We are a start-up that builds stage robots, and an orchestra has agreed to take our first unit this season.
We need a wheeled humanoid robot that rolls on, greets the audience and conducts with both arms from stored routines.

1. Indoor stages only. The top of its head is 1.1 to 1.4 m above the floor, and its highest point is under 1.9 m.
2. With its arms down it passes a 900 mm doorway.
3. Each arm lifts its fingertips to at least 1.3 m, spreads to horizontal, and swings its forearm at 200 degrees a second. The head turns at least 70 degrees each way.
4. Each hand holds 0.2 kg at full stretch. Our batons fix with an M4 screw.
5. It drives at 0.8 m/s, climbs 1:12 stage ramps from a standing start at their foot, and doesn't tip in an emergency stop.
6. It runs for 2 hours at a mean 200 W from its own 24 V supply. Our chargers have a two-pole GX16 plug.
7. It weighs no more than 85 kg, ready to run.
8. If power fails, the arms must not drop. The crew must then be able to push the robot and fold its arms by hand.
9. It can be stopped on the robot and by radio. It moves again only after a deliberate reset.
10. One technician changes an arm with hand tools within an hour.
11. We'll build five a year. The first must not wait for tooling, and the design will change after the first concerts.
12. This is a premium product: reliability on the night comes before price, but we won't pay for what neither audience nor crew notices.
13. Our shop has lathes, mills, saws, welding, printers and assembly benches. Suppliers nearby do sheet work, castings, mouldings, extrusions, gears, circuit boards, heat treatment and coating.

The designer's answer:

## What a conductor's arm weighs on its joints

The worst pose is the straight, horizontal arm with a baton. I place the roll axis 286 mm from the robot's middle and 915 mm up, the elbow 224 mm further on and the fingertip 604 mm out. My mass estimates give:

(2.2 kg × 0.115 m + 0.5 × 0.20 + 1.8 × 0.34 + 0.4 × 0.48 + 0.2 × 0.51) × 9.81 = 12.4 N m at the shoulder.

The same sum beyond the elbow gives 3.6 N m. Arm twist sees that too, when the upper arm is level and the forearm points sideways.

I budget 67 kg: 43 kg plus 24 kg of batteries. It may come out nearer 77 kg, so the ramp is worked with that.

| Axis | Load, N m | Motor and last stage | Rated / peak, N m |
|---|---|---|---|
| Wheel | 77 × 9.81 / 12 × 0.11 / 2 = 3.5 | 3.5 N m, 2:1 belt | 6.6 / 10 |
| Shoulder pitch | 12.4 | 9 N m, 2:1 belt | 17 / 22 |
| Shoulder roll | 12.4 | 15 N m, 1:1 belt | 14.3 / 18 |
| Arm twist | 3.6 | 1.4 N m, 18:60 gears | 4.4 / 5.5 |
| Elbow | 3.6 | 6 N m, 1:1 belt | 5.7 / 9 |
| Wrist | small, near balance | 0.4 N m, 18:60 gears | 1.2 / 2 |
| Head | balanced | 1.5 N m, 2:1 belt | 2.8 / 4 |

## The main choices

| Choice | Taken | Alternative | Why it loses |
|---|---|---|---|
| Base | Two driven wheels on the middle line, sprung castors in front and behind | The same with rigid castors | At a ramp's foot the front castor stands 205/12 = 17 mm up, which lifts the axle by 17 × 265/470 = 9.6 mm, and the tyres lose the floor |
| Shoulder pitch | Motor at waist height, belt up the flank | Motor in line with the shaft | The bearing housing ends 115 mm from the middle; the motor is 150 mm long |
| Roll and elbow | Motor across the far end of the link, belt back to the joint | Motor on the joint's axis | It would hang 133 mm outside the arm |
| Supply | Two 12 V 45 Ah lead-acid batteries | Two of 20 Ah | 400 Wh from 480 Wh is an 83 % discharge each show |

## Grip and balance

Each castor sits on an arm that pivots 100 mm from the axle. A spring over the castor presses with 209 N on its stop and 278 N fully risen. A link over the axle makes both arms rise together.

When the body pitches, one castor therefore has both springs behind it. With the castor trailing outward, this holds 418 × 135/165 × 0.265 = 91 N m. Trailing inward, it holds 418 × 135/105 × 0.205 = 110 N m. I estimate 78 N m from the drives at peak and 91 N m from a skidding stop.

At the ramp's foot the tyres keep an estimated 245 N at 77 kg. At 67 kg that falls to about 150 N, and the 55 N climbing thrust then needs a grip of 0.37.

The batteries stand low, in front of and behind the axle, and serve as ballast. They hold 24 × 45 = 1,080 Wh against the 400 Wh asked.

## Torso and arms

Two 8 mm side plates stand on the base plate. Each carries a wheel motor, a pitch motor and a shoulder housing, so both ends of the shoulder's belt are tied by one plate. A shoulder deck, two ribs and a back plate join them.

The pitch shaft runs in two 6004 bearings with centres 48 mm apart. A sideways arm tilts it with 12.4 + 50 N × 0.117 m = 18 N m, a couple of 380 N.

The links are 70 × 70 × 3 square tubes. Their flat walls hold joint bearings, motor and belt, and the twist drive slides into the open end. At peak the roll belt pulls 18/0.0255 = 706 N. A 6804 bearing on the motor carrier's spigot takes most of this off the gearhead's shaft.

Eccentric cams tension the wheel, pitch, roll and elbow belts. Wheel, pitch, roll, twist and elbow motors have power-off brakes. The pitch brake holds 0.15 × 91 × 2 = 27 N m, about twice the arm's load.

## Making five a year

No mould pays at this volume, and the shapes will change. Plates are cut from drawings, round pieces are turned, and free-form shapes are printed.

| Pieces | Material | Process and what it asks |
|---|---|---|
| Side plates, base plate, shoulder deck | aluminium 6061-T6, 8 mm | laser cut, then drilled and tapped; flat, thick enough for edge threads |
| Collar, cabinet, breast plate, bumper | aluminium 5052-H32, 1.5 to 3 mm | laser cut; folded, rolled or welded |
| Arm links | aluminium 6061-T6 tube | sawn, milled on four faces |
| Housings, elbow lugs, wrist spindles, neck post | aluminium 6061-T6 | turned, then drilled or milled |
| Pitch shafts, axles | steel C45 | bar, turned or ground |
| Rails | mild steel S235 tube | sawn, drilled, slotted |
| Twist gears and pinions | steel 16MnCr5 | turned, hobbed, case-hardened |
| Dome, hands, aerial mast | PA12 | printed from powder; hollows need a way out |
| Hip covers | ABS, 2 mm | routed, bent hot; insulate near the battery poles |

Motors, belts, pulleys, bearings, wheels, castors, controller and safety relay are bought.

## Wires across turning joints

Each arm's 16 mm loom stands in one free loop of 550 mm between a clip on the back plate and one inside the upper arm. The head's loom rises through the open rear of the head plate to a plug on the head's axis, so turning only twists it.

The stop button and the radio's stop relay lie in both channels of the safety relay, which needs a manual reset. Separate buttons free the wheels and each arm while held, from a small battery of their own in the cabinet.

## Building and servicing it

The base comes first, then the side plates with their motors, then the axle with both wheels from below. Batteries and bumper follow. Each arm is built on the bench and enters its housing whole. Shoulder deck, neck, back plate, cabinet, breast plate, collar and head come after, and the hip covers, battery clamps and loom wraps last.

With the breast plate off, which covers the boards, an arm comes away by four plugs, its loom's clip on the back plate, its pitch belt and one shaft screw. For a tyre, the wheel belts are slackened, two keepers come off and the axle drops out with both wheels.

## Check against the brief

- **Height:** met; head 1,250 mm, aerial tips about 1,666 mm.
- **Doorway:** met on the hard parts, 762 mm over the elbow motors. The soft looms bow out at the shoulders; to be tested.
- **Arm movement:** met; fingertips reach 915 + 604 × cos 30° = 1,438 mm, and roll reaches 100°. The elbow is rated at 240°/s; to be tested in a real beat.
- **Head:** met, 80° each way.
- **Payload:** met on rated torque at every loaded joint; M4 insert in each palm.
- **Speed:** met, 85 rpm × 0.69 m = 0.98 m/s.
- **Ramp:** torque met; grip at its foot to be tested.
- **Emergency stop without tipping:** to be tested; 110 against an estimated 91 N m.
- **Running time and charger:** met, 1,080 Wh nominal for 400 Wh; GX16 socket fitted.
- **Mass:** not shown; 67 kg is a budget, and 77 kg would lie only 9 % under the 85 kg limit. The pieces' masses have to be summed, and the first robot must be weighed.
- **Power failure:** met at pitch (27 N m against 12.4), roll (0.1 × 186 = 18.6 against 12.4) and elbow (0.1 × 91 = 9.1 against 3.6). The twist brake's hold is to be tested; its 0.02 N m needs a gearhead of at least 3.6 / (0.02 × 60/18) = 54:1. Wrist and head have no brake, so a baton held off centre may turn the hand; a wrist motor with a brake would cure that, and isn't in the model yet. Held buttons free the wheels and each arm; the force to turn the gearheads by hand is to be tested. On the robot's own 24 V, a flat battery or a tripped breaker would leave the three buttons dead, so they have a 24 V battery of 0.4 Ah with a 4 A fuse. Five minutes of pushing and one minute for each arm take 0.8 A × 5/60 + 2 × 1.1 A × 1/60 = 0.10 Ah. It charges whenever the robot does.
- **Stop and reset:** provided; to be tested, with the driver boards' wake-up pulse.
- **Arm change within an hour:** to be tested. The neck motor stands 15 mm from the right arm's shaft screw, so it must be moved first.
- **Five a year, no tooling:** met; no piece needs a mould.
- **Reliability on the night:** not proven; the life of looms, belts and gearheads has to be worked out, then tested over repeated routines.
- **Price:** not costed.

The known weak spot is the arm loom. I want a bend radius of 3.5 × 16 = 56 mm. With the arms raised and spread I estimate 51 mm. A longer loop would cure it but hang further out, so this stays open: before release the loop must grow or its clips move until it keeps 56 mm, and the doorway width be checked again. I will watch it on the first robot too.

design.py (build123d, millimetres) builds the pieces and their assembly, and ends with product, the parts list, where each made piece names the folder of its shop programs. Part 1 of 5:

FILE: design.py
"""Wheeled performance humanoid. It faces -x and its left side is -y; the origin is on the floor between the drive wheels."""
import functools
import math
from collections import namedtuple

from build123d import *


# ---------------------------------------------------------------- standards
THREAD = {3: 0.5, 4: 0.7, 5: 0.8, 6: 1.0, 8: 1.25}  # ISO coarse pitches
CLEAR = {3: 3.4, 4: 4.5, 5: 5.5, 6: 6.6, 8: 9.0}  # ISO 273 medium
SINK = 2.24  # ISO 10642 head, times d
HEXAGON = {4: (7, 2.8, 9, 0.8), 5: (8, 3.5, 10, 1)}  # ISO 10644: across flats, head, captive washer and its thickness
CLINCH = {3: (4.2, 6.3, 1.5), 4: (5.4, 7.9, 2)}  # self-clinching nuts: hole, body and its height
KEY = {8: (2, 1.2), 12: (4, 2.5), 15: (5, 3), 20: (6, 3.5)}  # DIN 6885: width, depth in the shaft
B6004, B6003, B6804, B685 = (20, 42, 12, 27), (17, 35, 10, 22.8), (20, 32, 7, 23.8), (5, 11, 5, 6.9)  # bore, outside, width, inner ring
B6902, CROSSED = (15, 28, 7, 19.2), (20, 36, 8, 26)  # F6902 and crossed roller 208
B6902_FLANGE, TIGHT, LEAD_IN = (30.3, 1.5), 0.01, 0.5  # seats of outer rings are so much under size (M7)
MOTOR_SOCKET = (15.6, 7.4, 2)  # keyed 8-pole Micro-Fit 3.0 for motor, brake and encoder, and how far it stands out
PITCH, CORD, TOOTH, BACK = 5, 0.6, 1.2, 0.9  # AT5 belt: pitch, cords above the land, tooth height, back above the cords
FLANGE = 1  # pulley flanges
SHEET, BEND_R = 1.5, 2  # folded covers
SIDES = {-1: "left", 1: "right"}

# ---------------------------------------------------------------- pose: pitch, roll, twist, elbow, wrist
POSE = {-1: (25, 43, 1, 63, 0), 1: (28, 46, 16, 59, 0)}
HEAD_TURN = 3
ARM_RANGES = ((-45, 150), (0, 100), (-90, 90), (0, 115), (-90, 90))  # from the hanging arm
HEAD_RANGE, DOOR_OPEN, LATCH_OPEN = 80, 180, 100
OVERRUN = 4  # pitch, twist, wrist and head meet their stops so many degrees past their ranges

# ---------------------------------------------------------------- base
WHEEL_D, WHEEL_W, WHEEL_Y, RIM_D = 220, 65, 238, 104  # 2.80/2.50-4 tyre, 226 across; drawn round at its loaded radius
AXLE_Z = WHEEL_D / 2
RAIL, RAIL_WALL, RAIL_L, RAIL_Y, AXLE_HOLE = 30, 2, 500, 162, 17.1
RAIL_SCREWS, FOOT_SCREWS, RAIL_ACCESS = (-230, -120, 120, 230), (-52, -24, 24, 52), 11
KEEPER, KEEPER_SCREW = (96, 22, 8), 38  # shuts the slot by which the axle drops out of a rail
BASE_Z, BASE_T = AXLE_Z + RAIL / 2, 8
BASE_TOP = BASE_Z + BASE_T
BASE_WINDOWS, BASE_HOLES = (118, 86, 100, 56), ((165, 214, 56), (232, 95, 50))  # save weight in each quarter
BELT_Y = 188  # plane of the flank belts
HUB_Y, HUB_L = 205, 60  # over the wheel bearings
WHEEL_BOLTS = 60
CASTOR_X, CASTOR_D, CASTOR_W, CASTOR_H, CASTOR_TRAIL = 235, 75, 25, 100, 30
CASTOR_PLATE, CASTOR_HOLES, CASTOR_HUB_R = (67, 77, 2.5), (51.5, 61.5), 9
SWING_X, SWING_W, SWING_T, SWING_TAIL, SWING_END = 100, 80, 12, 45, 37  # each castor's arm: its pivot, width and thickness, its height screw before the pivot, and its reach behind the castor
SWING_WELL, SWING_PLAY = (184, 280, 86), 0.2  # from, to and width of the opening into which it rises
SWING_BUFFER, SWING_BUFFER_X = (20, 80), 150  # rubber strip that ends its travel
HORN_X, HORN_W, HORN_R, HORN_SCREW, HORN_PINS = 32, 24, 10, 6.5, {"front": 36, "rear": 66}  # a horn on each arm's tail reaches over the axle; heights of their pins above the pivots
LINK_W, LINK_WASHER = 22, (16, 8.4, 1.6)  # the link between those pins; ISO 7089
AIR_WAY, AIR_INLET = (70, 200, 20), (92, 200, 20)  # in deck and base plate; the horns pass the inlet
PIVOT_BLOCK, PIVOT_SCREW, PIVOT_PIN = (40, 10, 30), 13, (7.96, 16, 6, 11)  # ISO 7379 screw
SINTERED_BUSH_FLANGED_BORE = 8  # shaft diameter
SINTERED_BUSH_FLANGED_OD = 12  # outside diameter
SINTERED_BUSH_FLANGED_L = 12  # length in all, flange included
SINTERED_BUSH_FLANGED_FLANGE = 16  # flange diameter
SINTERED_BUSH_FLANGED_T = 2  # flange thickness
SINTERED_BUSH_FLANGED_CH = 0.4  # chamfers
SPRING_D, SPRING_WIRE, SPRING_COILS, SPRING_FREE, SPRING_SEAT_H = 35, 3.5, 11, 133, 10  # 4.45 N/mm: 209 N on its stop, 278 N at the buffer
BUMPER_R, BUMPER_T, BUMPER_Z, BUMPER_TOP, BUMPER_FALL = 315, 2, 112, 240, 7  # the front half falls by 7 degrees
BUMPER_OPEN_R, BUMPER_OPEN_Y, RIM_T = 262, 212, 3
POST_H, POST_AT, SPRING_POST_Y = 65, (228, 135), 55
DECK_R, DECK_Y, DECK_T = 280, 200, 3
DECK_Z = BASE_TOP + POST_H
BATTERY, BATTERY_X, MAT_T = (129, 238, 203), 118, 6  # JIS B24
BATTERY_TOP = BASE_TOP + MAT_T + BATTERY[2]
POLE_X, POLE_Y, PLUS = 32, 100, -1  # PLUS: the side of the plus pole
BAR, BAR_X, TIE_Y, TIE_L = (25, 290, 8), 88, 134, 235  # battery hold-down

# ---------------------------------------------------------------- torso
SIDE_W, SIDE_T, SIDE_Y = 130, 8, 158
SIDE_OUT = SIDE_Y + SIDE_T
SIDE_STEP, SIDE_NECK, SIDE_TOP = 853, 84, 966
SIDE_WINDOWS = ((305, 66, 160), (695, 96, 96))  # middle, width, height
FLANK_SCREW_X, FLANK_SCREWS = 30, (486, 542)
SHOULDER_Z, SHOULDER_Y = 915, 286
HIP_X, HIP_TOPS, HIP_CORNER, HIP_RETURN = 120, {-1: 428, 1: 476}, 22, 48
HIP_T, HIP_R = 2, 3  # the hip covers pass over the battery poles, so they are of ABS and insulate
HIP_FEET = {-1: 206, 1: 218}  # under the cabinet the rear cover can rise by only 25, which must clear the bumper
HIP_SCREW_X, HIP_SCREWS = 57, (260, 380)
LEAD_Y, LEAD_Z, LEAD_SLOT, LEAD_HOLE = 40, 358, 10, 12  # the battery leads lie in open slots of the front hip cover, and pass grommets in the cabinet's floor
POLE_NOTCH = (18, 21)  # width and height over the battery, so that each cover slides off past the poles
BACK_T, BACK_Z, BACK_SCREWS = 3, 480, (495, 670, 845)
LOOM_D, HEAD_LOOM_D = 16, 14
CLIP_T, CLIP_REACH = 1, 18  # the arm looms' DIN 3016 clips
BACK_X = SIDE_W / 2
BREAST_X, BREAST_R, BREAST_Y, BREAST_Z, BREAST_TOP = -117, 337, 170, 430, 930
NECKLINE_Y, NECKLINE_Z = 126, 897
RIB_T, RIB_X, RIB_Z, RIB_SCREWS = 8, -38, (500, 800), (-58, -45)
LAMP_D, LAMP_X, LAMP_Z = 14, -133, (442, 722)
COLLAR_X, COLLAR_Y, COLLAR_TOP = 74, 221, 984
COLLAR_SLOPE, COLLAR_DEPTHS = 41, {-1: 100, 1: 76}
KNOB_Y, KNOB_D = 85, 30
SHELF_Z, SHELF_T, SHELF_SCREWS = 952, 8, (-30, 30)  # shoulder deck
HOUSING_D, HOUSING_L, HOUSING_FLANGE, HOUSING_STUB, HOUSING_BOLTS = 52, 60, (78, 6), 3, 65
HOUSING_Y = SIDE_OUT + HOUSING_FLANGE[1] + HOUSING_STUB
PITCH_MIDDLE, PITCH_STOP_R = sum(ARM_RANGES[0]) / 2, 31  # two screw heads on the pitch pulley meet one on the housing
NECK_STOP_R, NECK_PIN = 43, (4, 35, 11)  # a hardened dowel in the neck pulley meets two screw heads on the deck: its size, length and inner end
SHAFT_D, SHAFT_SPACER, WASHER_T = 26, 3.5, 3
BOARD, BOARD_Z, STANDOFF = (200, 84, 1.6), (525, 672, 784), 8  # driver boards
BOARD_HOLES = [(u, v) for u in (-95, -48, 48, 95) for v in (-37, 37)]
BRIDGES, PLUG_V, PLUG_PITCH = [32 * k for k in range(-2, 3)], -34, 3
PLUG_COLUMNS = ((1, 1), (1, 2), (3, 3), (2, 2), (1, 4))  # motor poles left and right of the brake's and encoder's three columns: no two plugs of a board are alike
MOTOR_PLUGS = [(u + PLUG_PITCH * (right - left - 0.5) / 2, PLUG_V) for u, (left, right) in zip(BRIDGES, PLUG_COLUMNS)]
POWER_PLUGS, SIGNAL_PLUG, BUS_PLUG, LAMP_PLUG, RELEASE_PLUG = ((-88, 16), (-88, -16)), (90, 10), (90, -16), (28, 33), (-34, 36)

# ---------------------------------------------------------------- cabinet
CABINET_W, CABINET_H, CABINET_D, DOOR_D, DOOR_GAP, CABINET_Z = 280, 400, 111, 30, 1, 705
CABINET_X = BACK_X + BACK_T
DIN_L, DIN_V, DIN_SCREW = 270, (115, -115), 115  # TS35 rails
WAYS, WAY_D = ((-116, 20), (116, 20)), 24  # cable ways into the torso
ROOF_HOLE, GLAND_D, FLOOR_HOLES = (0, 35), 25, (-30, 30)  # M25 gland
HINGE_V, HINGE, HINGE_HOLES, KNUCKLE_D, HINGE_PIN, HINGE_SINK = 152, (40, 40, 1.1), (22.6, 24), 4.6, 2.4, 5.5  # butt hinge 40 x 40
LATCH_T, LATCH_HOLES, LATCH_PIVOT, LATCH_HOOK, BUFFER_V = 1.2, (18, 28), (-9, 0, 4), 9, 100
SIDE_FITTINGS = {"Charging socket": (160, 52), "Brake button": (-56, 64), "Stop button": (-82, 64), "Key switch": (-128, 64), "Reset button": (-114, 34)}  # height and depth
ARM_BUTTON = (100, 80)  # a button on the roof behind each shoulder frees that arm
FITTING_D = 16  # 16 mm panel holes
DISPLAY, DISPLAY_V, KEYPAD, KEYPAD_V, KEY_STEP = (100, 22), 61, 92, -5, 17.5
METER, METER_U, METER_V, METER_D = 54, 28, -100, 46
KEYPAD_T, KEY_D, KEYPAD_SCREW, DOOR_SCREW = 2, 11, 42, (60, 165)

# ---------------------------------------------------------------- drives
Motor = namedtuple("Motor", "box_d box_l can_d can_l cap_l boss_d bolts screw shaft_d shaft_l key_l")
BODY_MOTOR = Motor(56, 55, 52, 65, 30, 28, 45, 5, 12, 28, 20)  # wheels and pitch
ARM_MOTOR = Motor(42, 51, 52, 65, 17, 25, 35, 4, 12, 40, 22)
ELBOW_MOTOR = ARM_MOTOR._replace(shaft_l=36, key_l=18)
NECK_MOTOR = Motor(36, 38, 36, 52, 12, 18, 28, 3, 8, 21, 14)
# Each motor is screwed to a carrier, whose clamp screws lie clear of pulley and belt; an eccentric cam pushes it away from the joint.
BOSS_H, BOSS_PLAY, SLIDE, LONG_SLIDE = 2, 0.4, 1.5, 13  # wheel, pitch and neck motors slide 13 in, where a belt needs 6.6 to pass a flange
Carrier = namedtuple("Carrier", "width behind ahead thick corner screw clamps slide sunk")  # y points to the joint
BODY_CARRIER = Carrier(92, 39, 39, 11, 28, 5, (37, 0), LONG_SLIDE, 7)
ARM_CARRIER = Carrier(60, 47, 30, 4, 6, 5, (18, -39), SLIDE, 0)
NECK_CARRIER = Carrier(72, 22, 22, 3, 6, 4, (28, 0), LONG_SLIDE, 0)  # drawn tight by hand
CAM_D, CAM_ACROSS, CAM_HOLE, CAM_H = 16, 13, 4.2, {BODY_CARRIER: 17, ARM_CARRIER: 7}  # its screw is off centre by SLIDE
SPIGOT_D, SPIGOT_BORE, SPIGOT_STEP, PINION_SEAT = 23.5, 16, 10, 12  # a 6804 bearing on the arm carrier's spigot bears the belt's pull inside the motor's pulley
Pulley = namedtuple("Pulley", "teeth belt bore hub length flanges seat", defaults=(2, 0))
WHEEL_PULLEY, WHEEL_PINION = Pulley(64, 16, 40, 0, 19), Pulley(32, 16, 12, 32, 22)
PITCH_PULLEY, PITCH_PINION = Pulley(48, 20, 20, 64, 33), Pulley(24, 20, 12, 0, 23)
ROLL_PULLEY, ROLL_PINION = Pulley(32, 20, 15, 0, 23, 1), Pulley(32, 20, 12, 34, 35, 2, PINION_SEAT)
ELBOW_PULLEY, ELBOW_PINION = Pulley(28, 12, 15, 38, 23, 1), Pulley(28, 12, 12, 34, 31, 2, PINION_SEAT)
NECK_PULLEY, NECK_PINION = Pulley(36, 10, 20, 40, 19.5), Pulley(18, 10, 8, 21, 16)
Belt = namedtuple("Belt", "pulley pinion teeth")
WHEEL_BELT, PITCH_BELT = Belt(WHEEL_PULLEY, WHEEL_PINION, 180), Belt(PITCH_PULLEY, PITCH_PINION, 165)
ROLL_BELT, ELBOW_BELT = Belt(ROLL_PULLEY, ROLL_PINION, 78), Belt(ELBOW_PULLEY, ELBOW_PINION, 84)
NECK_BELT = Belt(NECK_PULLEY, NECK_PINION, 56)


def pitch_radius(pulley):
    return pulley.teeth * PITCH / (2 * math.pi)


def centres(belt):
    """The distance between the two pulleys at which the belt is taut."""
    free = PITCH * (belt.teeth - (belt.pulley.teeth + belt.pinion.teeth) / 2)
    return (free + math.sqrt(free**2 - 8 * (pitch_radius(belt.pulley) - pitch_radius(belt.pinion)) ** 2)) / 4


WHEEL_MOTOR_Z, PITCH_MOTOR_Z, NECK_MOTOR_Y = AXLE_Z + centres(WHEEL_BELT), SHOULDER_Z - centres(PITCH_BELT), centres(NECK_BELT)

# ---------------------------------------------------------------- arm links: the origin is on the cross motor's axis, the belt on the -x face
TUBE, TUBE_WALL, TUBE_R, TUBE_END = 70, 3, 2, -44
INSIDE = TUBE / 2 - TUBE_WALL
ROLL_OFFSET, UPPER_TOP, FORE_TOP = 3, 38, 22
UPPER_AXLE, FORE_AXLE = math.sqrt(centres(ROLL_BELT) ** 2 - ROLL_OFFSET**2), centres(ELBOW_BELT)
ELBOW_DROP = 109  # from the roll motor to the elbow
ROLL_STOP = math.radians(0.7)  # so far inward of hanging, the end of the upper arm's notch lies on the pitch shaft; the elbow's pulley is then still clear of the pitch drive
UPPER_NOTCH, FORE_NOTCH = (29, (SHAFT_D / 2 + (TUBE / 2 + ROLL_OFFSET) * math.sin(ROLL_STOP)) / math.cos(ROLL_STOP), 14), (27, 35, 4)  # width, depth past the axle, corners
UPPER_WINDOW = (12.5, -11, 37, 42)
FORE_WINDOW, FORE_PORT = (0, -19, 22, 22), (0, -56, 20, 20)
OUTLET_Z, OUTLET_D, WINDOW_R = 44, 18, 4
BUFFER, BUFFER_Z = (20, 17, 10, 9, 2.8), 56  # on the upper arm's inner face: foot, tip, height, recess and its floor
TIE_Z, TIE_D = 77, 12  # cable ties inside the forearms and the cabinet
LOOM_GRIP = (0, 84, 45)  # the loom's clip on the upper arm's rear wall holds it so far out and up, and leans
LOOM_EXIT, LOOM_BEND, LOOM_DIP = (21, 37, 99), 60, 35  # the loom leaves the window here, and bends to the rear and so many degrees down the arm
WRAP_T, WRAP_TURNS, WRAP_STEP = 1.5, 7, 6.4  # spiral wrap: its thickness, and the number and degrees of its turns along that bend
SPOT_D, SPOT = 32, 0.4  # spot faces under the bearings' flanges
PULLEY_X = TUBE / 2 + 5
EYE_W, EYE_END, EYE_EDGE, PITCH_FLAT, LUG_FLAT, PIN_D, PIN_L = 24, 14, 5, 40, 70, 5, 28
PIN_LEAN, PIN_MOUTH = 45, 7  # the spring pin's holes are drilled through, so that it can be driven out; at the shoulder it leans up from the shaft, toward the window
JOINT_HEAD, JOINT_FLATS, JOINT_END, JOINT_KEY, HEAD_PLAY = (19, 3), 17, 62, (51, 20), 0.1
CAP_D, CAP_T = 36, 4
PLUG, PLUG_R, BLOCK_HOLE, BLOCK_RELIEF, FLAT_BOSS = 2 * INSIDE - 0.4, 3, 27, (31, 0.3), 11  # end block and bulkhead
BLOCK_T, END_T, BULKHEAD_T, BULKHEAD_HALF, BULKHEAD_BACK = 10, 3, 6, 31.5, 15.5
PILLAR_L, PILLARS = 60, ((11, 26), (11, -26), (-16, -26))  # the bulkhead stands on the end block
BULKHEAD_Z = TUBE_END + BLOCK_T + PILLAR_L
WALL_SCREW_X, END_SCREWS = 24, (52, 20)
MODULE, GEAR_TEETH, PINION_TEETH, BACKLASH = 0.7, 60, 18, 0.05  # twist and wrist gears
GEAR_T, GEAR_HUB, GEAR_PILOT, GEAR_BORE, GEAR_BOLTS = 5, 3, 1.5, CROSSED[0] + 0.04, 13
DOWEL_D, DOWEL_L = 3, 10  # drives the spindle from its gear
STOP_PIN, STOP_R, STOP_PLAY = (3, 8), 15, 0.2  # a pin in the gear runs in an arc slot of the end block
LAY_Y, LAY_D, LAY_L, LAY_SEAT, LAY_HOLE = 24.5, 5, 55, B685[1] + 0.02, 9
LAY_X = -math.sqrt((MODULE * (GEAR_TEETH + PINION_TEETH) / 2) ** 2 - LAY_Y**2)
COUPLING, COUPLING_Z, COUPLING_STEP, COUPLING_PIN = (10, 18), 10, 6, (2, 12.5)  # size and height of its cross pin
FLAT_BOX, FLAT_NOSE, FLAT_CAN, FLAT_SCREWS = (34, 50, 18), 7, (28, -26), ((-12, -8), (12, -8), (-12, -37), (12, -37))
FLAT_SHAFT, FLAT_CANS, FLAT_SOCKET = (6, 14), {"Twist": 48, "Wrist": 42}, 10
LUG_D, STUB_D, STUB_L, HAND_SCREW = 30, 16, 38, -24
PALM_Z, PALM_STEP = -10, 14
PALM = ((0, 0, 21, 19), (0, 0, 25, 21), (0, 0, 28, 21), (-1, 0, 37, 21), (-1, 0, 44, 20), (0, 0, 46, 19), (0, -1, 46, 17), (0, -2, 44, 14), (0, -3, 36, 7))  # x, y, half sizes
FINGERS, FINGER_R, FINGER_CURL, KNUCKLE_Z = ((-32.5, 185), (-11, 193), (11, 188), (32.5, 174)), 10.3, 20, -108  # x, reach
THUMB = ((-24, -5, -58, 17), (-54, -12, -84, 13.5), (-77, -15, -107, 11.5))  # x, y, z, radius
BATON = (0, -15, -101)  # M4 insert in the palm, to which a baton is screwed

# ---------------------------------------------------------------- head: the origin is the middle of the dome's rim
DOME_R, DOME_H, DOME_T, DOME_Z = 170, 210, 3, 1040
NECK_D, NECK_BOLTS = 32, 20
SPIDER_Z, SPIDER_T, SPIDER_R, SPIDER_TURNS = 22, 5, 152, (100, 150, 210, 260)  # its arms leave the rear open, so that none sweeps the loom
STIRRUP, STIRRUP_Z = (30, 38), 168  # holds the loom's socket on the head's axis
EYE_TURN, EYE_Z, BEZEL_D, BEZEL_H, BEZEL_BOLTS, LENS_D, SEAT_T = 19, 80, 62, 15, 52, 44, 8
EAR_Z, PAD_D, PAD_T, CUP_D, CUP_H = 70, 88, 14, 76, 24
BAND_D, BAND_X, BAND_START, BAND_STRAIGHT, BAND_KINK, BAND_KINK_R, CLIP_TURN = 2.5, 5, 32, 14, 12, 30, 38
CLIP_TONGUE = (17, 5, 14)  # width, thickness, and degrees up the headband
BOOM_D, BOOM_DIP, BOOM = 3, 10, (("line", 20), ("arc", 48, 140), ("line", 18))
MIC_D = 28
MAST_Z, MAST_TOP, MAST_D = 135, (139, 0, 204), 26
MAST_WAY = 5  # for the aerials' lead
WHIP_L, WHIPS = 490, ((-26, -24), (33, -20))  # splay and lean of each socket


# ================================================================ helpers
def at(origin=(0, 0, 0), z=(0, 0, 1), x=None):
    """A frame by its origin and directions."""
    return Location(Plane(origin, x_dir=x, z_dir=z))


def ring_of(circle, count=4, start=45):
    return [Pos(circle / 2 * math.cos(a), circle / 2 * math.sin(a)) for a in (math.radians(start + k * 360 / count) for k in range(count))]


def corners(width, height):
    return [Pos(i * width / 2, j * height / 2) for i in (-1, 1) for j in (-1, 1)]


UP, DOWN = (Align.CENTER, Align.CENTER, Align.MIN), (Align.CENTER, Align.CENTER, Align.MAX)
FLIP = Rot(180, 0, 0)


def bore(d, depth):
    """A flat-ended hole down from each current location."""
    Cylinder(d / 2, depth, align=DOWN, mode=Mode.SUBTRACT)


def seat(d, depth):
    """A bore with a lead-in."""
    bore(d, depth)
    Cone(d / 2, d / 2 + LEAD_IN, LEAD_IN, align=DOWN, mode=Mode.SUBTRACT)


def tapped(size, depth):
    """A blind thread, drilled three pitches deeper."""
    bore(size, depth)
    bore(size - THREAD[size], depth + 3 * THREAD[size])


def countersunk(size, depth):
    bore(CLEAR[size], depth)
    Cone(CLEAR[size] / 2, SINK * size / 2, (SINK * size - CLEAR[size]) / 2, align=DOWN, mode=Mode.SUBTRACT)


def turned(profile):
    """Revolves (r, z) corners about z; a third number is the radius of the arc that leads to that corner."""
    with BuildSketch(Plane.XZ) as half:
        with BuildLine():
            for a, b in zip(profile, [*profile[1:], profile[0]]):
                RadiusArc(a[:2], b[:2], b[2]) if len(b) > 2 else Line(a[:2], b[:2])
        make_face()
    revolve(half.sketch, Axis.Z)


def sleeve(outside, inside, length, edge=0.3):
    o, i = outside / 2, inside / 2
    return [(i + edge, 0), (o - edge, 0), (o, edge), (o, length - edge), (o - edge, length), (i + edge, length), (i, length - edge), (i, edge)]


def make_turned(profile):
    with BuildPart() as piece:
        turned(profile)
    return piece.part


def fold(a, b, height, sheet=SHEET, radius=BEND_R):
    """A square flange up from the edge a to b of a sheet on z = 0, whose metal lies to the left of that edge."""
    way = (Vector(b) - Vector(a)).normalized()
    reach = radius + sheet
    with BuildSketch(Plane(a, x_dir=(way.Y, -way.X, 0), z_dir=-way)) as section:
        with Locations((0, reach)):
            Circle(reach)
            Circle(radius, mode=Mode.SUBTRACT)
        Rectangle(reach, reach, align=Align.MIN, mode=Mode.INTERSECT)
        with Locations((radius, reach)):
            Rectangle(sheet, height - reach, align=Align.MIN)
    extrude(section.sketch, amount=(Vector(b) - Vector(a)).length, dir=way)


def motor_way(d, carrier, place=Location()):
    """The slot in which a gearmotor slides along y."""
    with BuildSketch() as slot:
        with Locations(place * Pos(0, (carrier.slide - SLIDE) / 2)):
            SlotCenterToCenter(carrier.slide + SLIDE, d, rotation=90)
    return slot.sketch


def clamps_of(carrier):
    return [Pos(s * carrier.clamps[0], carrier.clamps[1]) for s in SIDES]


def cam_of(carrier):
    return Pos(0, carrier.ahead + CAM_D / 2)


def apart(r1, r2, gap):
    """The angle at which two points on circles about one centre are so far apart."""
    return math.degrees(math.acos((r1**2 + r2**2 - gap**2) / (2 * r1 * r2)))


def round_bend(angle):
    """A frame so many degrees along an arm loom's bend."""
    return Pos(LOOM_BEND, 0) * Rot(0, 0, -angle) * Pos(-LOOM_BEND, 0)


def keyseat(d, middle, length):
    """A closed keyway on the +x side of a shaft along z."""
    width, depth = KEY[d]
    with BuildSketch(Plane((d / 2 - depth, 0, middle), x_dir=(0, 0, 1), z_dir=(1, 0, 0))) as seat:
        SlotOverall(length, width)
    extrude(seat.sketch, amount=width, mode=Mode.SUBTRACT)


def involute(teeth):
    """A 20 degree spur gear's outline, with a gap on +x."""
    pitch_r, pressure = MODULE * teeth / 2, math.radians(20)
    base, root, tip = pitch_r * math.cos(pressure), pitch_r - 1.25 * MODULE, pitch_r + MODULE
    roll = lambda r: math.tan(t := math.acos(min(base / r, 1))) - t
    half = lambda r: (math.pi * MODULE / 2 - BACKLASH) / (2 * pitch_r) + roll(pitch_r) - roll(r)
    spot = lambda r, k, side: (r * math.cos(a := 2 * math.pi * (k + 0.5) / teeth + side * half(r)), r * math.sin(a))
    edges = []
    for k in range(teeth):
        edges += [Edge.make_three_point_arc(*(spot(r, k, side) for r in (root, pitch_r, tip))) for side in (-1, 1)]
        edges += [Edge.make_line(spot(tip, k, -1), spot(tip, k, 1)), Edge.make_line(spot(root, k, 1), spot(root, k + 1, -1))]
    return Face(Wire(edges))


def make_wire(d, moves):
    """Wire that starts at the origin along +x and bends toward +y."""
    place, edges = Location(), []
    for kind, size, *radius in moves:
        if kind == "line":
            edges.append(Edge.make_line(place.position, (place := place * Pos(size, 0)).position))
        else:
            on = lambda turn, start=place: start * Pos(0, radius[0]) * Rot(0, 0, turn) * Pos(0, -radius[0])
            edges.append(Edge.make_three_point_arc(place.position, on(size / 2).position, (place := on(size)).position))
    with BuildPart() as wire:
        with BuildSketch(Plane.YZ):
            Circle(d / 2)
        sweep(path=Wire(edges))
    return wire.part


def wire_end(moves):
    place = Location()
    for kind, size, *radius in moves:
        place *= Pos(size, 0) if kind == "line" else Pos(0, radius[0]) * Rot(0, 0, size) * Pos(0, -radius[0])
    return place


# ================================================================ base
BASE_R = BUMPER_R - BUMPER_T - 0.3
BUMPER_SCREWS = [at((0, 0, 0), (math.cos(a), math.sin(a), 0)) for a in (k * math.pi / 2 for k in range(4))]
POSTS = [*corners(2 * POST_AT[0], 2 * POST_AT[1]), *corners(2 * CASTOR_X, 2 * SPRING_POST_Y)]
TIES = corners(2 * BAR_X, 2 * TIE_Y)
PIVOT_Y, PIVOT_Z = SWING_W / 2 + SWING_PLAY + SINTERED_BUSH_FLANGED_T + PIVOT_BLOCK[1] / 2, CASTOR_H + SWING_T / 2
ENDS = {"front": Rot(0, 0, 180), "rear": Location()}
PIVOT_SCREWS = [turn * Pos(SWING_X + i * PIVOT_SCREW, s * PIVOT_Y) for turn in ENDS.values() for s in SIDES for i in SIDES]
KEEPER_SCREWS = [Pos(i * KEEPER_SCREW, s * RAIL_Y) for s in SIDES for i in SIDES]


def make_base_plate():
    with BuildPart() as plate:
        with BuildSketch():
            Circle(BASE_R)
            for side in SIDES:  # wells for the wheel and its pulley
                with Locations((0, side * WHEEL_Y)):
                    RectangleRounded(WHEEL_D + 12, WHEEL_W + 10, 14, mode=Mode.SUBTRACT)
                with Locations((0, side * (BELT_Y + 12))):
                    RectangleRounded(124, 50, 6, mode=Mode.SUBTRACT)
            RectangleRounded(*AIR_INLET, mode=Mode.SUBTRACT)
            with Locations(*[(s * (SWING_WELL[0] + SWING_WELL[1]) / 2, 0) for s in SIDES]):
                RectangleRounded(SWING_WELL[1] - SWING_WELL[0], SWING_WELL[2], 2, mode=Mode.SUBTRACT)
            with Locations(*corners(2 * BASE_WINDOWS[0], 2 * BASE_WINDOWS[1])):
                RectangleRounded(*BASE_WINDOWS[2:], 12, mode=Mode.SUBTRACT)
            for x, y, d in BASE_HOLES:
                with Locations(*corners(2 * x, 2 * y)):
                    Circle(d / 2, mode=Mode.SUBTRACT)
        extrude(amount=BASE_T)
        with Locations((0, 0, BASE_T)):
            with Locations(*[(x, s * RAIL_Y) for x in RAIL_SCREWS for s in SIDES], *TIES):
                bore(6, BASE_T)
            with Locations(*[(x, s * RAIL_Y) for x in FOOT_SCREWS for s in SIDES]):
                bore(CLEAR[5], BASE_T)
            with Locations(*PIVOT_SCREWS):
                countersunk(5, BASE_T)
            with Locations(*POSTS, *KEEPER_SCREWS):
                bore(5, BASE_T)
        with Locations(*[Pos(0, 0, BASE_T / 2) * p * Pos(0, 0, BASE_R) for p in BUMPER_SCREWS]):
            tapped(4, 10)
    return plate.part


def make_rail():
    with BuildPart() as rail:
        with BuildSketch(Plane.YZ):
            RectangleRounded(RAIL, RAIL, 2 * RAIL_WALL)
            RectangleRounded(RAIL - 2 * RAIL_WALL, RAIL - 2 * RAIL_WALL, RAIL_WALL, mode=Mode.SUBTRACT)
        extrude(amount=RAIL_L / 2, both=True)
        for size, places in ((6, RAIL_SCREWS), (5, FOOT_SCREWS)):
            with Locations(*[(x, 0, RAIL / 2) for x in places]):
                bore(CLEAR[size], RAIL_WALL)
            with Locations(*[Pos(x, 0, -RAIL / 2) * FLIP for x in places]):
                bore(RAIL_ACCESS, RAIL_WALL)
        with Locations(at((0, RAIL / 2, 0), (0, 1, 0))):
            bore(AXLE_HOLE, RAIL)
        Box(AXLE_HOLE, RAIL, RAIL / 2, align=DOWN, mode=Mode.SUBTRACT)  # the axle comes in from below
        with Locations(*[(s * KEEPER_SCREW, 0, RAIL / 2) for s in SIDES]):
            bore(CLEAR[5], RAIL)
    return rail.part


def make_axle_keeper():  # its set screw presses the axle up into the rail
    with BuildPart() as keeper:
        Box(*KEEPER, align=DOWN)
        bore(8, KEEPER[2])
        with Locations(*[(s * KEEPER_SCREW, 0) for s in SIDES]):
            bore(CLEAR[5], KEEPER[2])
    return keeper.part


AXLE_HALF = HUB_Y + HUB_L + 0.2  # the washers seat on the axle's ends, and squeeze neither rails nor bearings; the rails' screws have the play to set this
WHEEL_AXLE = [(0, -AXLE_HALF), (B6003[0] / 2 - 0.3, -AXLE_HALF), (B6003[0] / 2, 1 - AXLE_HALF), (B6003[0] / 2, AXLE_HALF - 1), (B6003[0] / 2 - 0.3, AXLE_HALF), (0, AXLE_HALF)]


def make_wheel_axle():
    with BuildPart() as axle:
        turned(WHEEL_AXLE)
        with Locations(Pos(0, 0, AXLE_HALF), FLIP * Pos(0, 0, AXLE_HALF)):
            tapped(8, 16)
    return axle.part


AXLE_SPACER = sleeve(22, B6003[0] + 0.2, HUB_Y - RAIL_Y - RAIL / 2)
HUB_SPACER = sleeve(22, B6003[0] + 0.2, HUB_L - 2 * B6003[2])
AXLE_WASHER = sleeve(22, CLEAR[8], WASHER_T)
SWING_ARM = CASTOR_X - SWING_X
SPRING_L = DECK_Z - CASTOR_H - SWING_T
SPRING_SEAT = [(0, 0), (SPRING_D / 2 - SPRING_WIRE - 0.25, 0), (SPRING_D / 2 - SPRING_WIRE - 0.25, SPRING_SEAT_H - 3), (SPRING_D / 2 - SPRING_WIRE - 3.25, SPRING_SEAT_H), (0, SPRING_SEAT_H)]
BUFFER_EDGE = Vector(SWING_BUFFER_X + SWING_BUFFER[0] / 2 - SWING_X, BASE_Z - MAT_T - PIVOT_Z)
SWING_RISE = math.degrees(math.atan2(BUFFER_EDGE.Y, BUFFER_EDGE.X) - math.asin(SWING_T / 2 / BUFFER_EDGE.length))
HORN_FOOT, HORN_SCREWS = CASTOR_H + SWING_T, [HORN_X + s * HORN_SCREW for s in SIDES]
HORN_EYES = {end: Pos(SWING_X, PIVOT_Z) * Rot(0, 0, -SWING_RISE / 2) * Pos(-SWING_X, high) for end, high in HORN_PINS.items()}  # at half travel both lie straight over the axle
LINK_PINS = {end: ENDS[end] * Pos(p.position.X, 0, p.position.Y) for end, p in HORN_EYES.items()}
LINK_RUN = LINK_PINS["rear"].position - LINK_PINS["front"].position


def make_castor_arm():
    """The origin is over the castor. The spring holds the screw in its tail against the base plate, which sets the castor's height."""
    with BuildPart() as arm:
        with BuildSketch() as outline:
            with Locations((SWING_END, 0)):
                Rectangle(SWING_END + SWING_ARM + SWING_T, SWING_W, align=(Align.MAX, Align.CENTER))
                Rectangle(SWING_END + CASTOR_X - HORN_X + HORN_W / 2, 2 * SWING_T, align=(Align.MAX, Align.CENTER))
            fillet(outline.vertices(), 6)
            with Locations((-0.6 * SWING_ARM, 0)):
                RectangleRounded(0.6 * SWING_ARM, SWING_W - 3 * SWING_T, 12, mode=Mode.SUBTRACT)
        extrude(amount=SWING_T)
        with Locations(*[Pos(0, 0, SWING_T) * p for p in (*corners(*CASTOR_HOLES), Pos(-SWING_ARM - SWING_TAIL, 0))]):
            bore(8, SWING_T)
        with Locations(*[(x - CASTOR_X, 0, SWING_T) for x in HORN_SCREWS]):
            bore(CLEAR[5], SWING_T)
        with Locations(FLIP):
            countersunk(5, SWING_T)
        with Locations(*[at((-SWING_ARM, s * SWING_W / 2, SWING_T / 2), (0, s, 0)) for s in SIDES]):
            tapped(PIVOT_PIN[2], PIVOT_PIN[3] + 2)
    return arm.part


def make_castor_horn(end):
    """x is the distance from the axle, y the height above the floor; the axle still drops out between the two horns."""
    pin, near, far = HORN_EYES[end].position, HORN_X - HORN_W / 2, HORN_X + HORN_W / 2
    with BuildPart() as horn:
        with BuildSketch() as outline:
            Polygon((near, HORN_FOOT), (far, HORN_FOOT), (far, pin.Y + HORN_R), (pin.X, pin.Y + HORN_R), (pin.X, pin.Y - HORN_R), (near, pin.Y - HORN_R), align=None)
            fillet(outline.vertices().filter_by(lambda v: v.X > pin.X + 1 and v.Y > HORN_FOOT + 1), 6)
            with Locations(pin):
                Circle(HORN_R)
        extrude(amount=SWING_T)
        with Locations((pin.X, pin.Y, SWING_T)):
            bore(PIVOT_PIN[2], SWING_T)
        with Locations(*[at((x, HORN_FOOT, SWING_T / 2), (0, -1, 0)) for x in HORN_SCREWS]):
            tapped(5, 15)
    return horn.part


def make_castor_link():
    with BuildPart() as link:
        with BuildSketch():
            with Locations((LINK_RUN.length / 2, 0)):
                SlotCenterToCenter(LINK_RUN.length, LINK_W)
        extrude(amount=SWING_T)
        with Locations((0, 0, SWING_T), (LINK_RUN.length, 0, SWING_T)):
            seat(SINTERED_BUSH_FLANGED_OD - TIGHT, SWING_T)
    return link.part


def make_castor_buffer():
    with BuildPart() as buffer:
        with BuildSketch():
            RectangleRounded(*SWING_BUFFER, 3)
        extrude(amount=MAT_T)
    return buffer.part


def make_pivot_block():
    with BuildPart() as block:
        Box(*PIVOT_BLOCK, align=DOWN)
        with Locations(at((0, PIVOT_BLOCK[1] / 2, PIVOT_Z - BASE_Z), (0, 1, 0))):
            seat(SINTERED_BUSH_FLANGED_OD - TIGHT, PIVOT_BLOCK[1])
        with Locations(*[(s * PIVOT_SCREW, 0) for s in SIDES]):
            tapped(5, 14)
    return block.part


def make_castor_spring():
    return make_ring(SPRING_D, SPRING_D - 2 * SPRING_WIRE, SPRING_L)


def make_spring_seat():
    with BuildPart() as piece:
        turned(SPRING_SEAT)
        with Locations((0, 0, SPRING_SEAT_H)):
            bore(5, SPRING_SEAT_H)
    return piece.part


def make_deck():
    with BuildPart() as deck:
        with BuildSketch() as outline:
            Circle(DECK_R)
            Rectangle(2 * DECK_R, 2 * DECK_Y, mode=Mode.INTERSECT)
            with Locations(*[(0, s * (SIDE_Y + 29)) for s in SIDES]):
                RectangleRounded(SIDE_W + 6, 60, 2, mode=Mode.SUBTRACT)
            with Locations(*[(s * BATTERY_X, 0) for s in SIDES]):
                RectangleRounded(BATTERY[0] + 1, BATTERY[1] + 1, 2, mode=Mode.SUBTRACT)
            RectangleRounded(*AIR_WAY, mode=Mode.SUBTRACT)
            with Locations(*POSTS, *[(s * CASTOR_X, 0) for s in SIDES]):
                Circle(CLEAR[5] / 2, mode=Mode.SUBTRACT)
            with Locations(*TIES):
                Circle(CLEAR[8] / 2, mode=Mode.SUBTRACT)
        extrude(amount=DECK_T)
    return deck.part


def make_battery_mat():
    with BuildPart() as mat:
        with BuildSketch():
            RectangleRounded(BATTERY[0], BATTERY[1], 6)
        extrude(amount=MAT_T)
    return mat.part


def make_battery_bar():
    with BuildPart() as bar:
        Box(*BAR, align=UP)
        with Locations(*[(0, s * TIE_Y, BAR[2]) for s in SIDES]):
            bore(CLEAR[6], BAR[2])
    return bar.part


CREASE_R = 4


def rim_section(thickness):
    """The bumper's top seen from the side: level behind the axle, falling in front of it. Its underside is at z = 0."""
    fall, far = math.radians(BUMPER_FALL), BUMPER_R + 20
    with BuildSketch(Plane.XZ) as section:
        with BuildLine():
            ends = []
            for r in (CREASE_R, CREASE_R + thickness):
                arc = CenterArc((0, -CREASE_R), r, 90, BUMPER_FALL)
                ends.append((Line(arc @ 0, (far, r - CREASE_R)) @ 1, Line(arc @ 1, arc @ 1 - Vector(math.cos(fall), math.sin(fall)) * far) @ 1))
            for a, b in zip(*ends):
                Line(a, b)
        make_face()
    return section.sketch


def rim_plan():
    with BuildSketch() as plan:
        Circle(BUMPER_R)
        with BuildSketch(mode=Mode.SUBTRACT) as opening:
            Circle(BUMPER_OPEN_R)
            Rectangle(2 * BUMPER_R, 2 * BUMPER_OPEN_Y, mode=Mode.INTERSECT)
            fillet(opening.vertices().filter_by(lambda v: abs(v.Y) > 1), 80)
    return plan.sketch


def make_bumper_rim():
    with BuildPart() as rim:
        extrude(rim_section(RIM_T), amount=BUMPER_R + 5, both=True)
        extrude(rim_plan(), amount=100, both=True, mode=Mode.INTERSECT)
    return rim.part


SKIRT_H = BUMPER_TOP - RIM_T - BUMPER_Z
SKIRT_SCREW_Z = BASE_Z + BASE_T / 2 - BUMPER_Z
SKIRT_SEAM = 30  # degrees from the rear


def make_bumper_skirt():
    """The origin is that of the rim that is welded on it."""
    with BuildPart() as skirt:
        Cylinder(BUMPER_R, SKIRT_H, align=DOWN)
        bore(2 * (BUMPER_R - BUMPER_T), SKIRT_H)
        extrude(rim_section(60), amount=BUMPER_R + 5, both=True, mode=Mode.SUBTRACT)
        with Locations(*[Pos(0, 0, SKIRT_SCREW_Z - SKIRT_H) * p * Pos(0, 0, BUMPER_R + 1) for p in BUMPER_SCREWS]):
            bore(CLEAR[4], 6)
    return skirt.part


# ================================================================ torso
MOTOR_SPOTS = [Pos(0, WHEEL_MOTOR_Z) * Rot(0, 0, 180), Pos(0, PITCH_MOTOR_Z)]
HOUSING_STOP = Pos(HOUSING_BOLTS / 2, 0)


def make_side_plate():
    """x is the robot's x, y the height above the floor."""
    half, neck = SIDE_W / 2, SIDE_NECK / 2
    with BuildPart() as plate:
        with BuildSketch() as outline:
            Polygon((-half, BASE_TOP), (half, BASE_TOP), (half, SIDE_STEP), (neck, SIDE_STEP), (neck, SIDE_TOP), (-neck, SIDE_TOP), (-neck, SIDE_STEP), (-half, SIDE_STEP), align=None)
            fillet(outline.vertices().filter_by(lambda v: v.Y > BASE_TOP + 1), 4)
            for middle, width, height in SIDE_WINDOWS:
                with Locations((0, middle)):
                    RectangleRounded(width, height, 6, mode=Mode.SUBTRACT)
            with Locations((0, SHOULDER_Z)):
                Circle(HOUSING_D / 2 + 0.1, mode=Mode.SUBTRACT)
            for spot in MOTOR_SPOTS:
                add(motor_way(BODY_MOTOR.box_d + BOSS_PLAY, BODY_CARRIER, spot), mode=Mode.SUBTRACT)
        extrude(amount=SIDE_T)
        with Locations((0, 0, SIDE_T)):
            with Locations(*[Pos(0, SHOULDER_Z) * Rot(0, 0, -PITCH_MIDDLE) * p for p in (*ring_of(HOUSING_BOLTS), HOUSING_STOP)], *[spot * p for spot in MOTOR_SPOTS for p in clamps_of(BODY_CARRIER)]):
                bore(5, SIDE_T)
            with Locations(*[(s * x, z) for s in SIDES for x, row in ((HIP_SCREW_X, HIP_SCREWS), (FLANK_SCREW_X, FLANK_SCREWS)) for z in row], *[spot * cam_of(BODY_CARRIER) for spot in MOTOR_SPOTS]):
                bore(4, SIDE_T)
            with Locations(*[(x, SHELF_Z + SHELF_T / 2) for x in SHELF_SCREWS], *[(x, z + RIB_T / 2) for x in RIB_SCREWS for z in RIB_Z]):
                bore(CLEAR[4], SIDE_T)
        with Locations(*[at((x, BASE_TOP, SIDE_T / 2), (0, -1, 0)) for x in FOOT_SCREWS]):
            tapped(5, 14)
        with Locations(*[at((half, z, SIDE_T / 2), (1, 0, 0)) for z in BACK_SCREWS]):
            tapped(4, 11)
    return plate.part


def carrier_plate(carrier):
    with BuildSketch() as outline:
        with Locations((0, (carrier.ahead - carrier.behind) / 2)):
            RectangleRounded(carrier.width, carrier.ahead + carrier.behind, carrier.corner)
        for p in clamps_of(carrier):
            add(motor_way(CLEAR[carrier.screw], carrier, p * Rot(0, 0, 180)), mode=Mode.SUBTRACT)
    extrude(outline.sketch, amount=carrier.thick)


def motor_holes(carrier, motor):
    with Locations(*[Pos(0, 0, carrier.thick) * p for p in ring_of(motor.bolts)]):
        countersunk(motor.screw, carrier.thick)


def make_body_carrier():  # brings the gearhead's face close to the belt
    with BuildPart() as piece:
        carrier_plate(BODY_CARRIER)
        with Locations(FLIP):
            seat(BODY_MOTOR.box_d + BOSS_PLAY, BODY_CARRIER.sunk)
            bore(BODY_MOTOR.boss_d + 0.1, BODY_CARRIER.thick)
        motor_holes(BODY_CARRIER, BODY_MOTOR)
    return piece.part


SPIGOT_SEAT, SPIGOT_END, PILOT = B6804[0] - 0.02, SPIGOT_STEP + B6804[2], (ARM_MOTOR.boss_d + 0.02, BOSS_H + 0.2)


def make_arm_carrier():
    with BuildPart() as piece:
        carrier_plate(ARM_CARRIER)
        turned([(0, ARM_CARRIER.thick), (SPIGOT_D / 2, ARM_CARRIER.thick), (SPIGOT_D / 2, SPIGOT_STEP), (SPIGOT_SEAT / 2, SPIGOT_STEP), (SPIGOT_SEAT / 2, SPIGOT_END - LEAD_IN), (SPIGOT_SEAT / 2 - LEAD_IN, SPIGOT_END), (0, SPIGOT_END)])
        with Locations(FLIP):
            seat(*PILOT)
            bore(SPIGOT_BORE, SPIGOT_END)
        motor_holes(ARM_CARRIER, ARM_MOTOR)
    return piece.part


def make_neck_carrier():
    with BuildPart() as piece:
        carrier_plate(NECK_CARRIER)
        with Locations(FLIP):
            bore(NECK_MOTOR.boss_d + BOSS_PLAY, NECK_CARRIER.thick)
        motor_holes(NECK_CARRIER, NECK_MOTOR)
    return piece.part


def make_belt_cam(carrier):  # its hexagon stands above the carrier, so a socket goes on
    with BuildPart() as cam:
        Cylinder(CAM_D / 2, carrier.thick, align=UP)
        with BuildSketch():
            RegularPolygon(CAM_ACROSS / 2, 6, major_radius=False)
        extrude(amount=CAM_H[carrier])
        with Locations((SLIDE, 0, CAM_H[carrier])):
            bore(CAM_HOLE, CAM_H[carrier])
    return cam.part


SHELF_X = COLLAR_X - SHEET
NECK_SPOT = Pos(0, NECK_MOTOR_Y) * Rot(0, 0, 180)
NECK_STOPS = [Rot(0, 0, s * (HEAD_RANGE + OVERRUN + math.degrees(math.asin((10 + NECK_PIN[0]) / 2 / NECK_STOP_R)))) * Pos(0, -NECK_STOP_R) for s in SIDES]


def make_shoulder_deck():
    with BuildPart() as deck:
        with BuildSketch():
            RectangleRounded(2 * SHELF_X, 2 * SIDE_Y, 4)
            Circle(HOUSING_D / 2 + 0.1, mode=Mode.SUBTRACT)
            add(motor_way(NECK_MOTOR.box_d + BOSS_PLAY, NECK_CARRIER, NECK_SPOT), mode=Mode.SUBTRACT)
            with Locations((0, -92)):
                RectangleRounded(92, 80, 14, mode=Mode.SUBTRACT)
        extrude(amount=SHELF_T)
        for size, places in ((5, ring_of(HOUSING_BOLTS)), (6, NECK_STOPS), (NECK_CARRIER.screw, [NECK_SPOT * p for p in clamps_of(NECK_CARRIER)])):
            with Locations(*[Pos(0, 0, SHELF_T) * p for p in places]):
                bore(size, SHELF_T)
        with Locations(*[at((x, s * SIDE_Y, SHELF_T / 2), (0, s, 0)) for x in SHELF_SCREWS for s in SIDES]):
            tapped(4, 11)
        with Locations(*[at((i * SHELF_X, s * KNOB_Y, SHELF_T / 2), (i, 0, 0)) for i in SIDES for s in SIDES]):
            tapped(5, 13)
    return deck.part

def housing_profile():
    (_, seat, wide, _), (flange, thick), r = B6004, HOUSING_FLANGE, HOUSING_D / 2
    outside = [(r - 0.5, 0), (r, 0.5), (r, HOUSING_STUB), (flange / 2 - 0.5, HOUSING_STUB), (flange / 2, HOUSING_STUB + 0.5), (flange / 2, HOUSING_STUB + thick - 0.5),
               (flange / 2 - 0.5, HOUSING_STUB + thick), (r, HOUSING_STUB + thick), (r, HOUSING_L - 1), (r - 1, HOUSING_L)]
    inside = [((seat - TIGHT) / 2 + 0.5, 0), ((seat - TIGHT) / 2, 0.5), ((seat - TIGHT) / 2, wide), (seat / 2 - 3, wide)]
    return outside + [(r, HOUSING_L - z) for r, z in inside] + inside[::-1]


def make_bearing_housing():  # both shoulders and the neck
    with BuildPart() as housing:
        turned(housing_profile())
        with Locations(*[Pos(0, 0, HOUSING_STUB) * p * FLIP for p in ring_of(HOUSING_BOLTS)]):
            countersunk(5, HOUSING_FLANGE[1])
        with Locations(Pos(0, 0, HOUSING_STUB) * HOUSING_STOP * FLIP):
            bore(CLEAR[5], HOUSING_FLANGE[1])
    return housing.part


BEARING_SPACER = sleeve(SHAFT_D, B6004[0] + 0.2, HOUSING_L - 2 * B6004[2])
PULLEY_SPACER = sleeve(SHAFT_D, B6004[0] + 0.2, SHAFT_SPACER)
SHAFT_WASHER = sleeve(SHAFT_D, CLEAR[8], WASHER_T)
JOURNAL_END = 0.5 - HOUSING_L  # shafts are measured from their housing's outer face
PITCH_STEP, PITCH_EYE, PITCH_KEY = SHAFT_SPACER + PITCH_PULLEY.length, SHOULDER_Y - HOUSING_Y, (SHAFT_SPACER + PITCH_PULLEY.length / 2, 25)
NECK_FACE = SHELF_Z + HOUSING_STUB
NECK_STEP, NECK_END, NECK_KEY = 2 * SHAFT_SPACER + NECK_PULLEY.length, DOME_Z + SPIDER_Z - NECK_FACE, (2 * SHAFT_SPACER + NECK_PULLEY.length / 2 - 0.25, 18)


def shaft_profile(step, d, end, edge):
    r = B6004[0] / 2
    return [(0, JOURNAL_END), (r - 0.5, JOURNAL_END), (r, JOURNAL_END + 0.5), (r, step), (d / 2 - 0.5, step), (d / 2, step + 0.5), (d / 2, end - edge), (d / 2 - edge, end), (0, end)]


PITCH_SHAFT, NECK_POST = shaft_profile(PITCH_STEP, SHAFT_D, PITCH_EYE + EYE_END, EYE_EDGE), shaft_profile(NECK_STEP, NECK_D, NECK_END, 0.5)


def eye(place, length, leans):
    """The flats, cross hole and pin holes at a shaft's end; z points out of that end, x along the joint's axle."""
    with Locations(*[place * Pos(s * (EYE_W / 2 + 5), 0, EYE_END - length / 2) for s in SIDES]):
        Box(10, 40, length, mode=Mode.SUBTRACT)
    with Locations(place * at((EYE_W / 2, 0, 0), (1, 0, 0))):
        bore(B6902[0], EYE_W)
    with Locations(*[place * Rot(lean, 0, 0) * Pos(0, 0, LUG_D) for lean in leans]):
        bore(PIN_D, 2 * LUG_D)


def make_pitch_shaft():
    with BuildPart() as shaft:
        turned(PITCH_SHAFT)
        keyseat(B6004[0], *PITCH_KEY)
        eye(Pos(0, 0, PITCH_EYE), PITCH_FLAT, (-PIN_LEAN, PIN_LEAN))  # one serves the left shoulder, the other the right
        with Locations(Pos(0, 0, JOURNAL_END) * FLIP):
            tapped(8, 16)
    return shaft.part


def make_neck_post():
    with BuildPart() as post:
        turned(NECK_POST)
        keyseat(B6004[0], *NECK_KEY)
        with Locations(Pos(0, 0, JOURNAL_END) * FLIP):
            tapped(8, 16)
        with Locations(*[Pos(0, 0, NECK_END) * p for p in ring_of(NECK_BOLTS)]):
            tapped(4, 11)
    return post.part


BOARD_POSTS = [Pos(u, z + v) for z in BOARD_Z for u, v in BOARD_HOLES]
DIN_SCREWS = [Pos(s * DIN_SCREW, v) for v in DIN_V for s in SIDES]
LOOM_SCREWS = [Pos(s * (SIDE_Y + SIDE_T / 2), BACK_SCREWS[-1]) for s in SIDES]
STANDOFF_D = 4.2


def make_back_plate():
    """x is the robot's y, y the height above the floor."""
    with BuildPart() as plate:
        with BuildSketch():
            with Locations((0, (BACK_Z + SIDE_STEP) / 2)):
                RectangleRounded(2 * SIDE_OUT, SIDE_STEP - BACK_Z, 3)
            with Locations(*[(u, CABINET_Z + v) for u, v in WAYS]):
                Circle(WAY_D / 2 + 5, mode=Mode.SUBTRACT)
        extrude(amount=BACK_T)
        with Locations((0, 0, BACK_T)):
            with Locations(*[(s * (SIDE_Y + SIDE_T / 2), z) for s in SIDES for z in BACK_SCREWS]):
                bore(CLEAR[4], BACK_T)
            with Locations(*BOARD_POSTS):
                bore(STANDOFF_D, BACK_T)
            with Locations(*[Pos(0, CABINET_Z) * p for p in DIN_SCREWS]):
                bore(CLINCH[4][0], BACK_T)
    return plate.part


def make_driver_board():  # five H-bridges for an arm, or three for wheels and neck
    with BuildPart() as board:
        with BuildSketch():
            Rectangle(*BOARD[:2])
            with Locations(*BOARD_HOLES):
                Circle(1.6, mode=Mode.SUBTRACT)
        extrude(amount=BOARD[2])
    return board.part


def make_hip_cover(end):
    """The outer face lies on z = 0, y is the height above the floor; end is -1 in front and 1 behind."""
    reach, foot = HIP_R + HIP_T, HIP_FEET[end]
    half, top = SIDE_OUT + HIP_T - reach, HIP_TOPS[end] - reach
    edge = [(half, foot), (half, top - HIP_CORNER), (half - HIP_CORNER, top), (HIP_CORNER - half, top), (-half, top - HIP_CORNER), (-half, foot)]
    with BuildPart() as cover:
        with BuildSketch():
            Polygon(*edge, align=None)
            with Locations((0, foot)):
                RectangleRounded(BATTERY[1] + 4, 2 * (BATTERY_TOP + 2 - foot), 3, mode=Mode.SUBTRACT)
            if end < 0:
                with Locations(*[(s * LEAD_Y, BATTERY_TOP) for s in SIDES]):
                    SlotCenterToCenter(2 * (LEAD_Z - BATTERY_TOP), LEAD_SLOT, rotation=90, mode=Mode.SUBTRACT)
            with Locations(*[(s * POLE_Y, BATTERY_TOP) for s in SIDES]):
                RectangleRounded(POLE_NOTCH[0], 2 * POLE_NOTCH[1], 3, mode=Mode.SUBTRACT)
        extrude(amount=HIP_T)
        for k, (a, b) in enumerate(zip(edge, edge[1:])):
            relief = (Vector(b) - Vector(a)).normalized() * HIP_T * (k % 2)  # beside the corner flanges
            fold(Vector(a) + relief, Vector(b) - relief, HIP_X - (HIP_RETURN if k in (0, 4) else SIDE_W / 2 + 1), HIP_T, HIP_R)
        with Locations(*[at((s * (SIDE_OUT + HIP_T), z, HIP_X - HIP_SCREW_X), (s, 0, 0)) for s in SIDES for z in HIP_SCREWS]):
            bore(CLEAR[4], HIP_T)
    return cover.part


BREAST_CENTRE = BREAST_X + BREAST_R
LAMP_LEAD = LAMP_Z[1] - 8


def make_breast_plate():
    middle = BREAST_R - SHEET / 2
    with BuildPart() as blank:
        with BuildSketch(Plane.YZ) as front:
            with BuildLine():
                Polyline((-NECKLINE_Y, BREAST_TOP), (-BREAST_Y, BREAST_TOP - 6), (-BREAST_Y, BREAST_Z), (BREAST_Y, BREAST_Z), (BREAST_Y, BREAST_TOP - 6), (NECKLINE_Y, BREAST_TOP))
                ThreePointArc((NECKLINE_Y, BREAST_TOP), (0, NECKLINE_Z), (-NECKLINE_Y, BREAST_TOP))
            make_face()
            fillet(front.vertices(), 4)
        extrude(amount=-200)
        with Locations((BREAST_CENTRE, 0, 0)):
            Cylinder(middle, 2 * BREAST_TOP + 10, mode=Mode.INTERSECT)
    with BuildPart() as plate:
        thicken(blank.faces().filter_by(GeomType.CYLINDER).sort_by(SortBy.AREA)[-1], amount=SHEET / 2, both=True)
        with Locations(*[at((BREAST_X - 1, 0, z), (-1, 0, 0)) for z in LAMP_Z]):
            bore(CLEAR[3], 4)
        with Locations(at((BREAST_X - 1, 0, LAMP_LEAD), (-1, 0, 0))):
            bore(4, 4)
    return plate.part


def make_breast_rib():
    with BuildPart() as rib:
        with BuildSketch():
            with Locations((BREAST_CENTRE, 0)):
                Circle(BREAST_R - SHEET)
            with Locations((RIB_X, 0)):
                Rectangle(200, 2 * SIDE_Y, align=(Align.MAX, Align.CENTER), mode=Mode.INTERSECT)
                RectangleRounded(84, 2 * SIDE_Y - 44, 30, mode=Mode.SUBTRACT)
        extrude(amount=RIB_T)
        with Locations(*[at((x, s * SIDE_Y, RIB_T / 2), (0, s, 0)) for x in RIB_SCREWS for s in SIDES]):
            tapped(4, 11)
    return rib.part
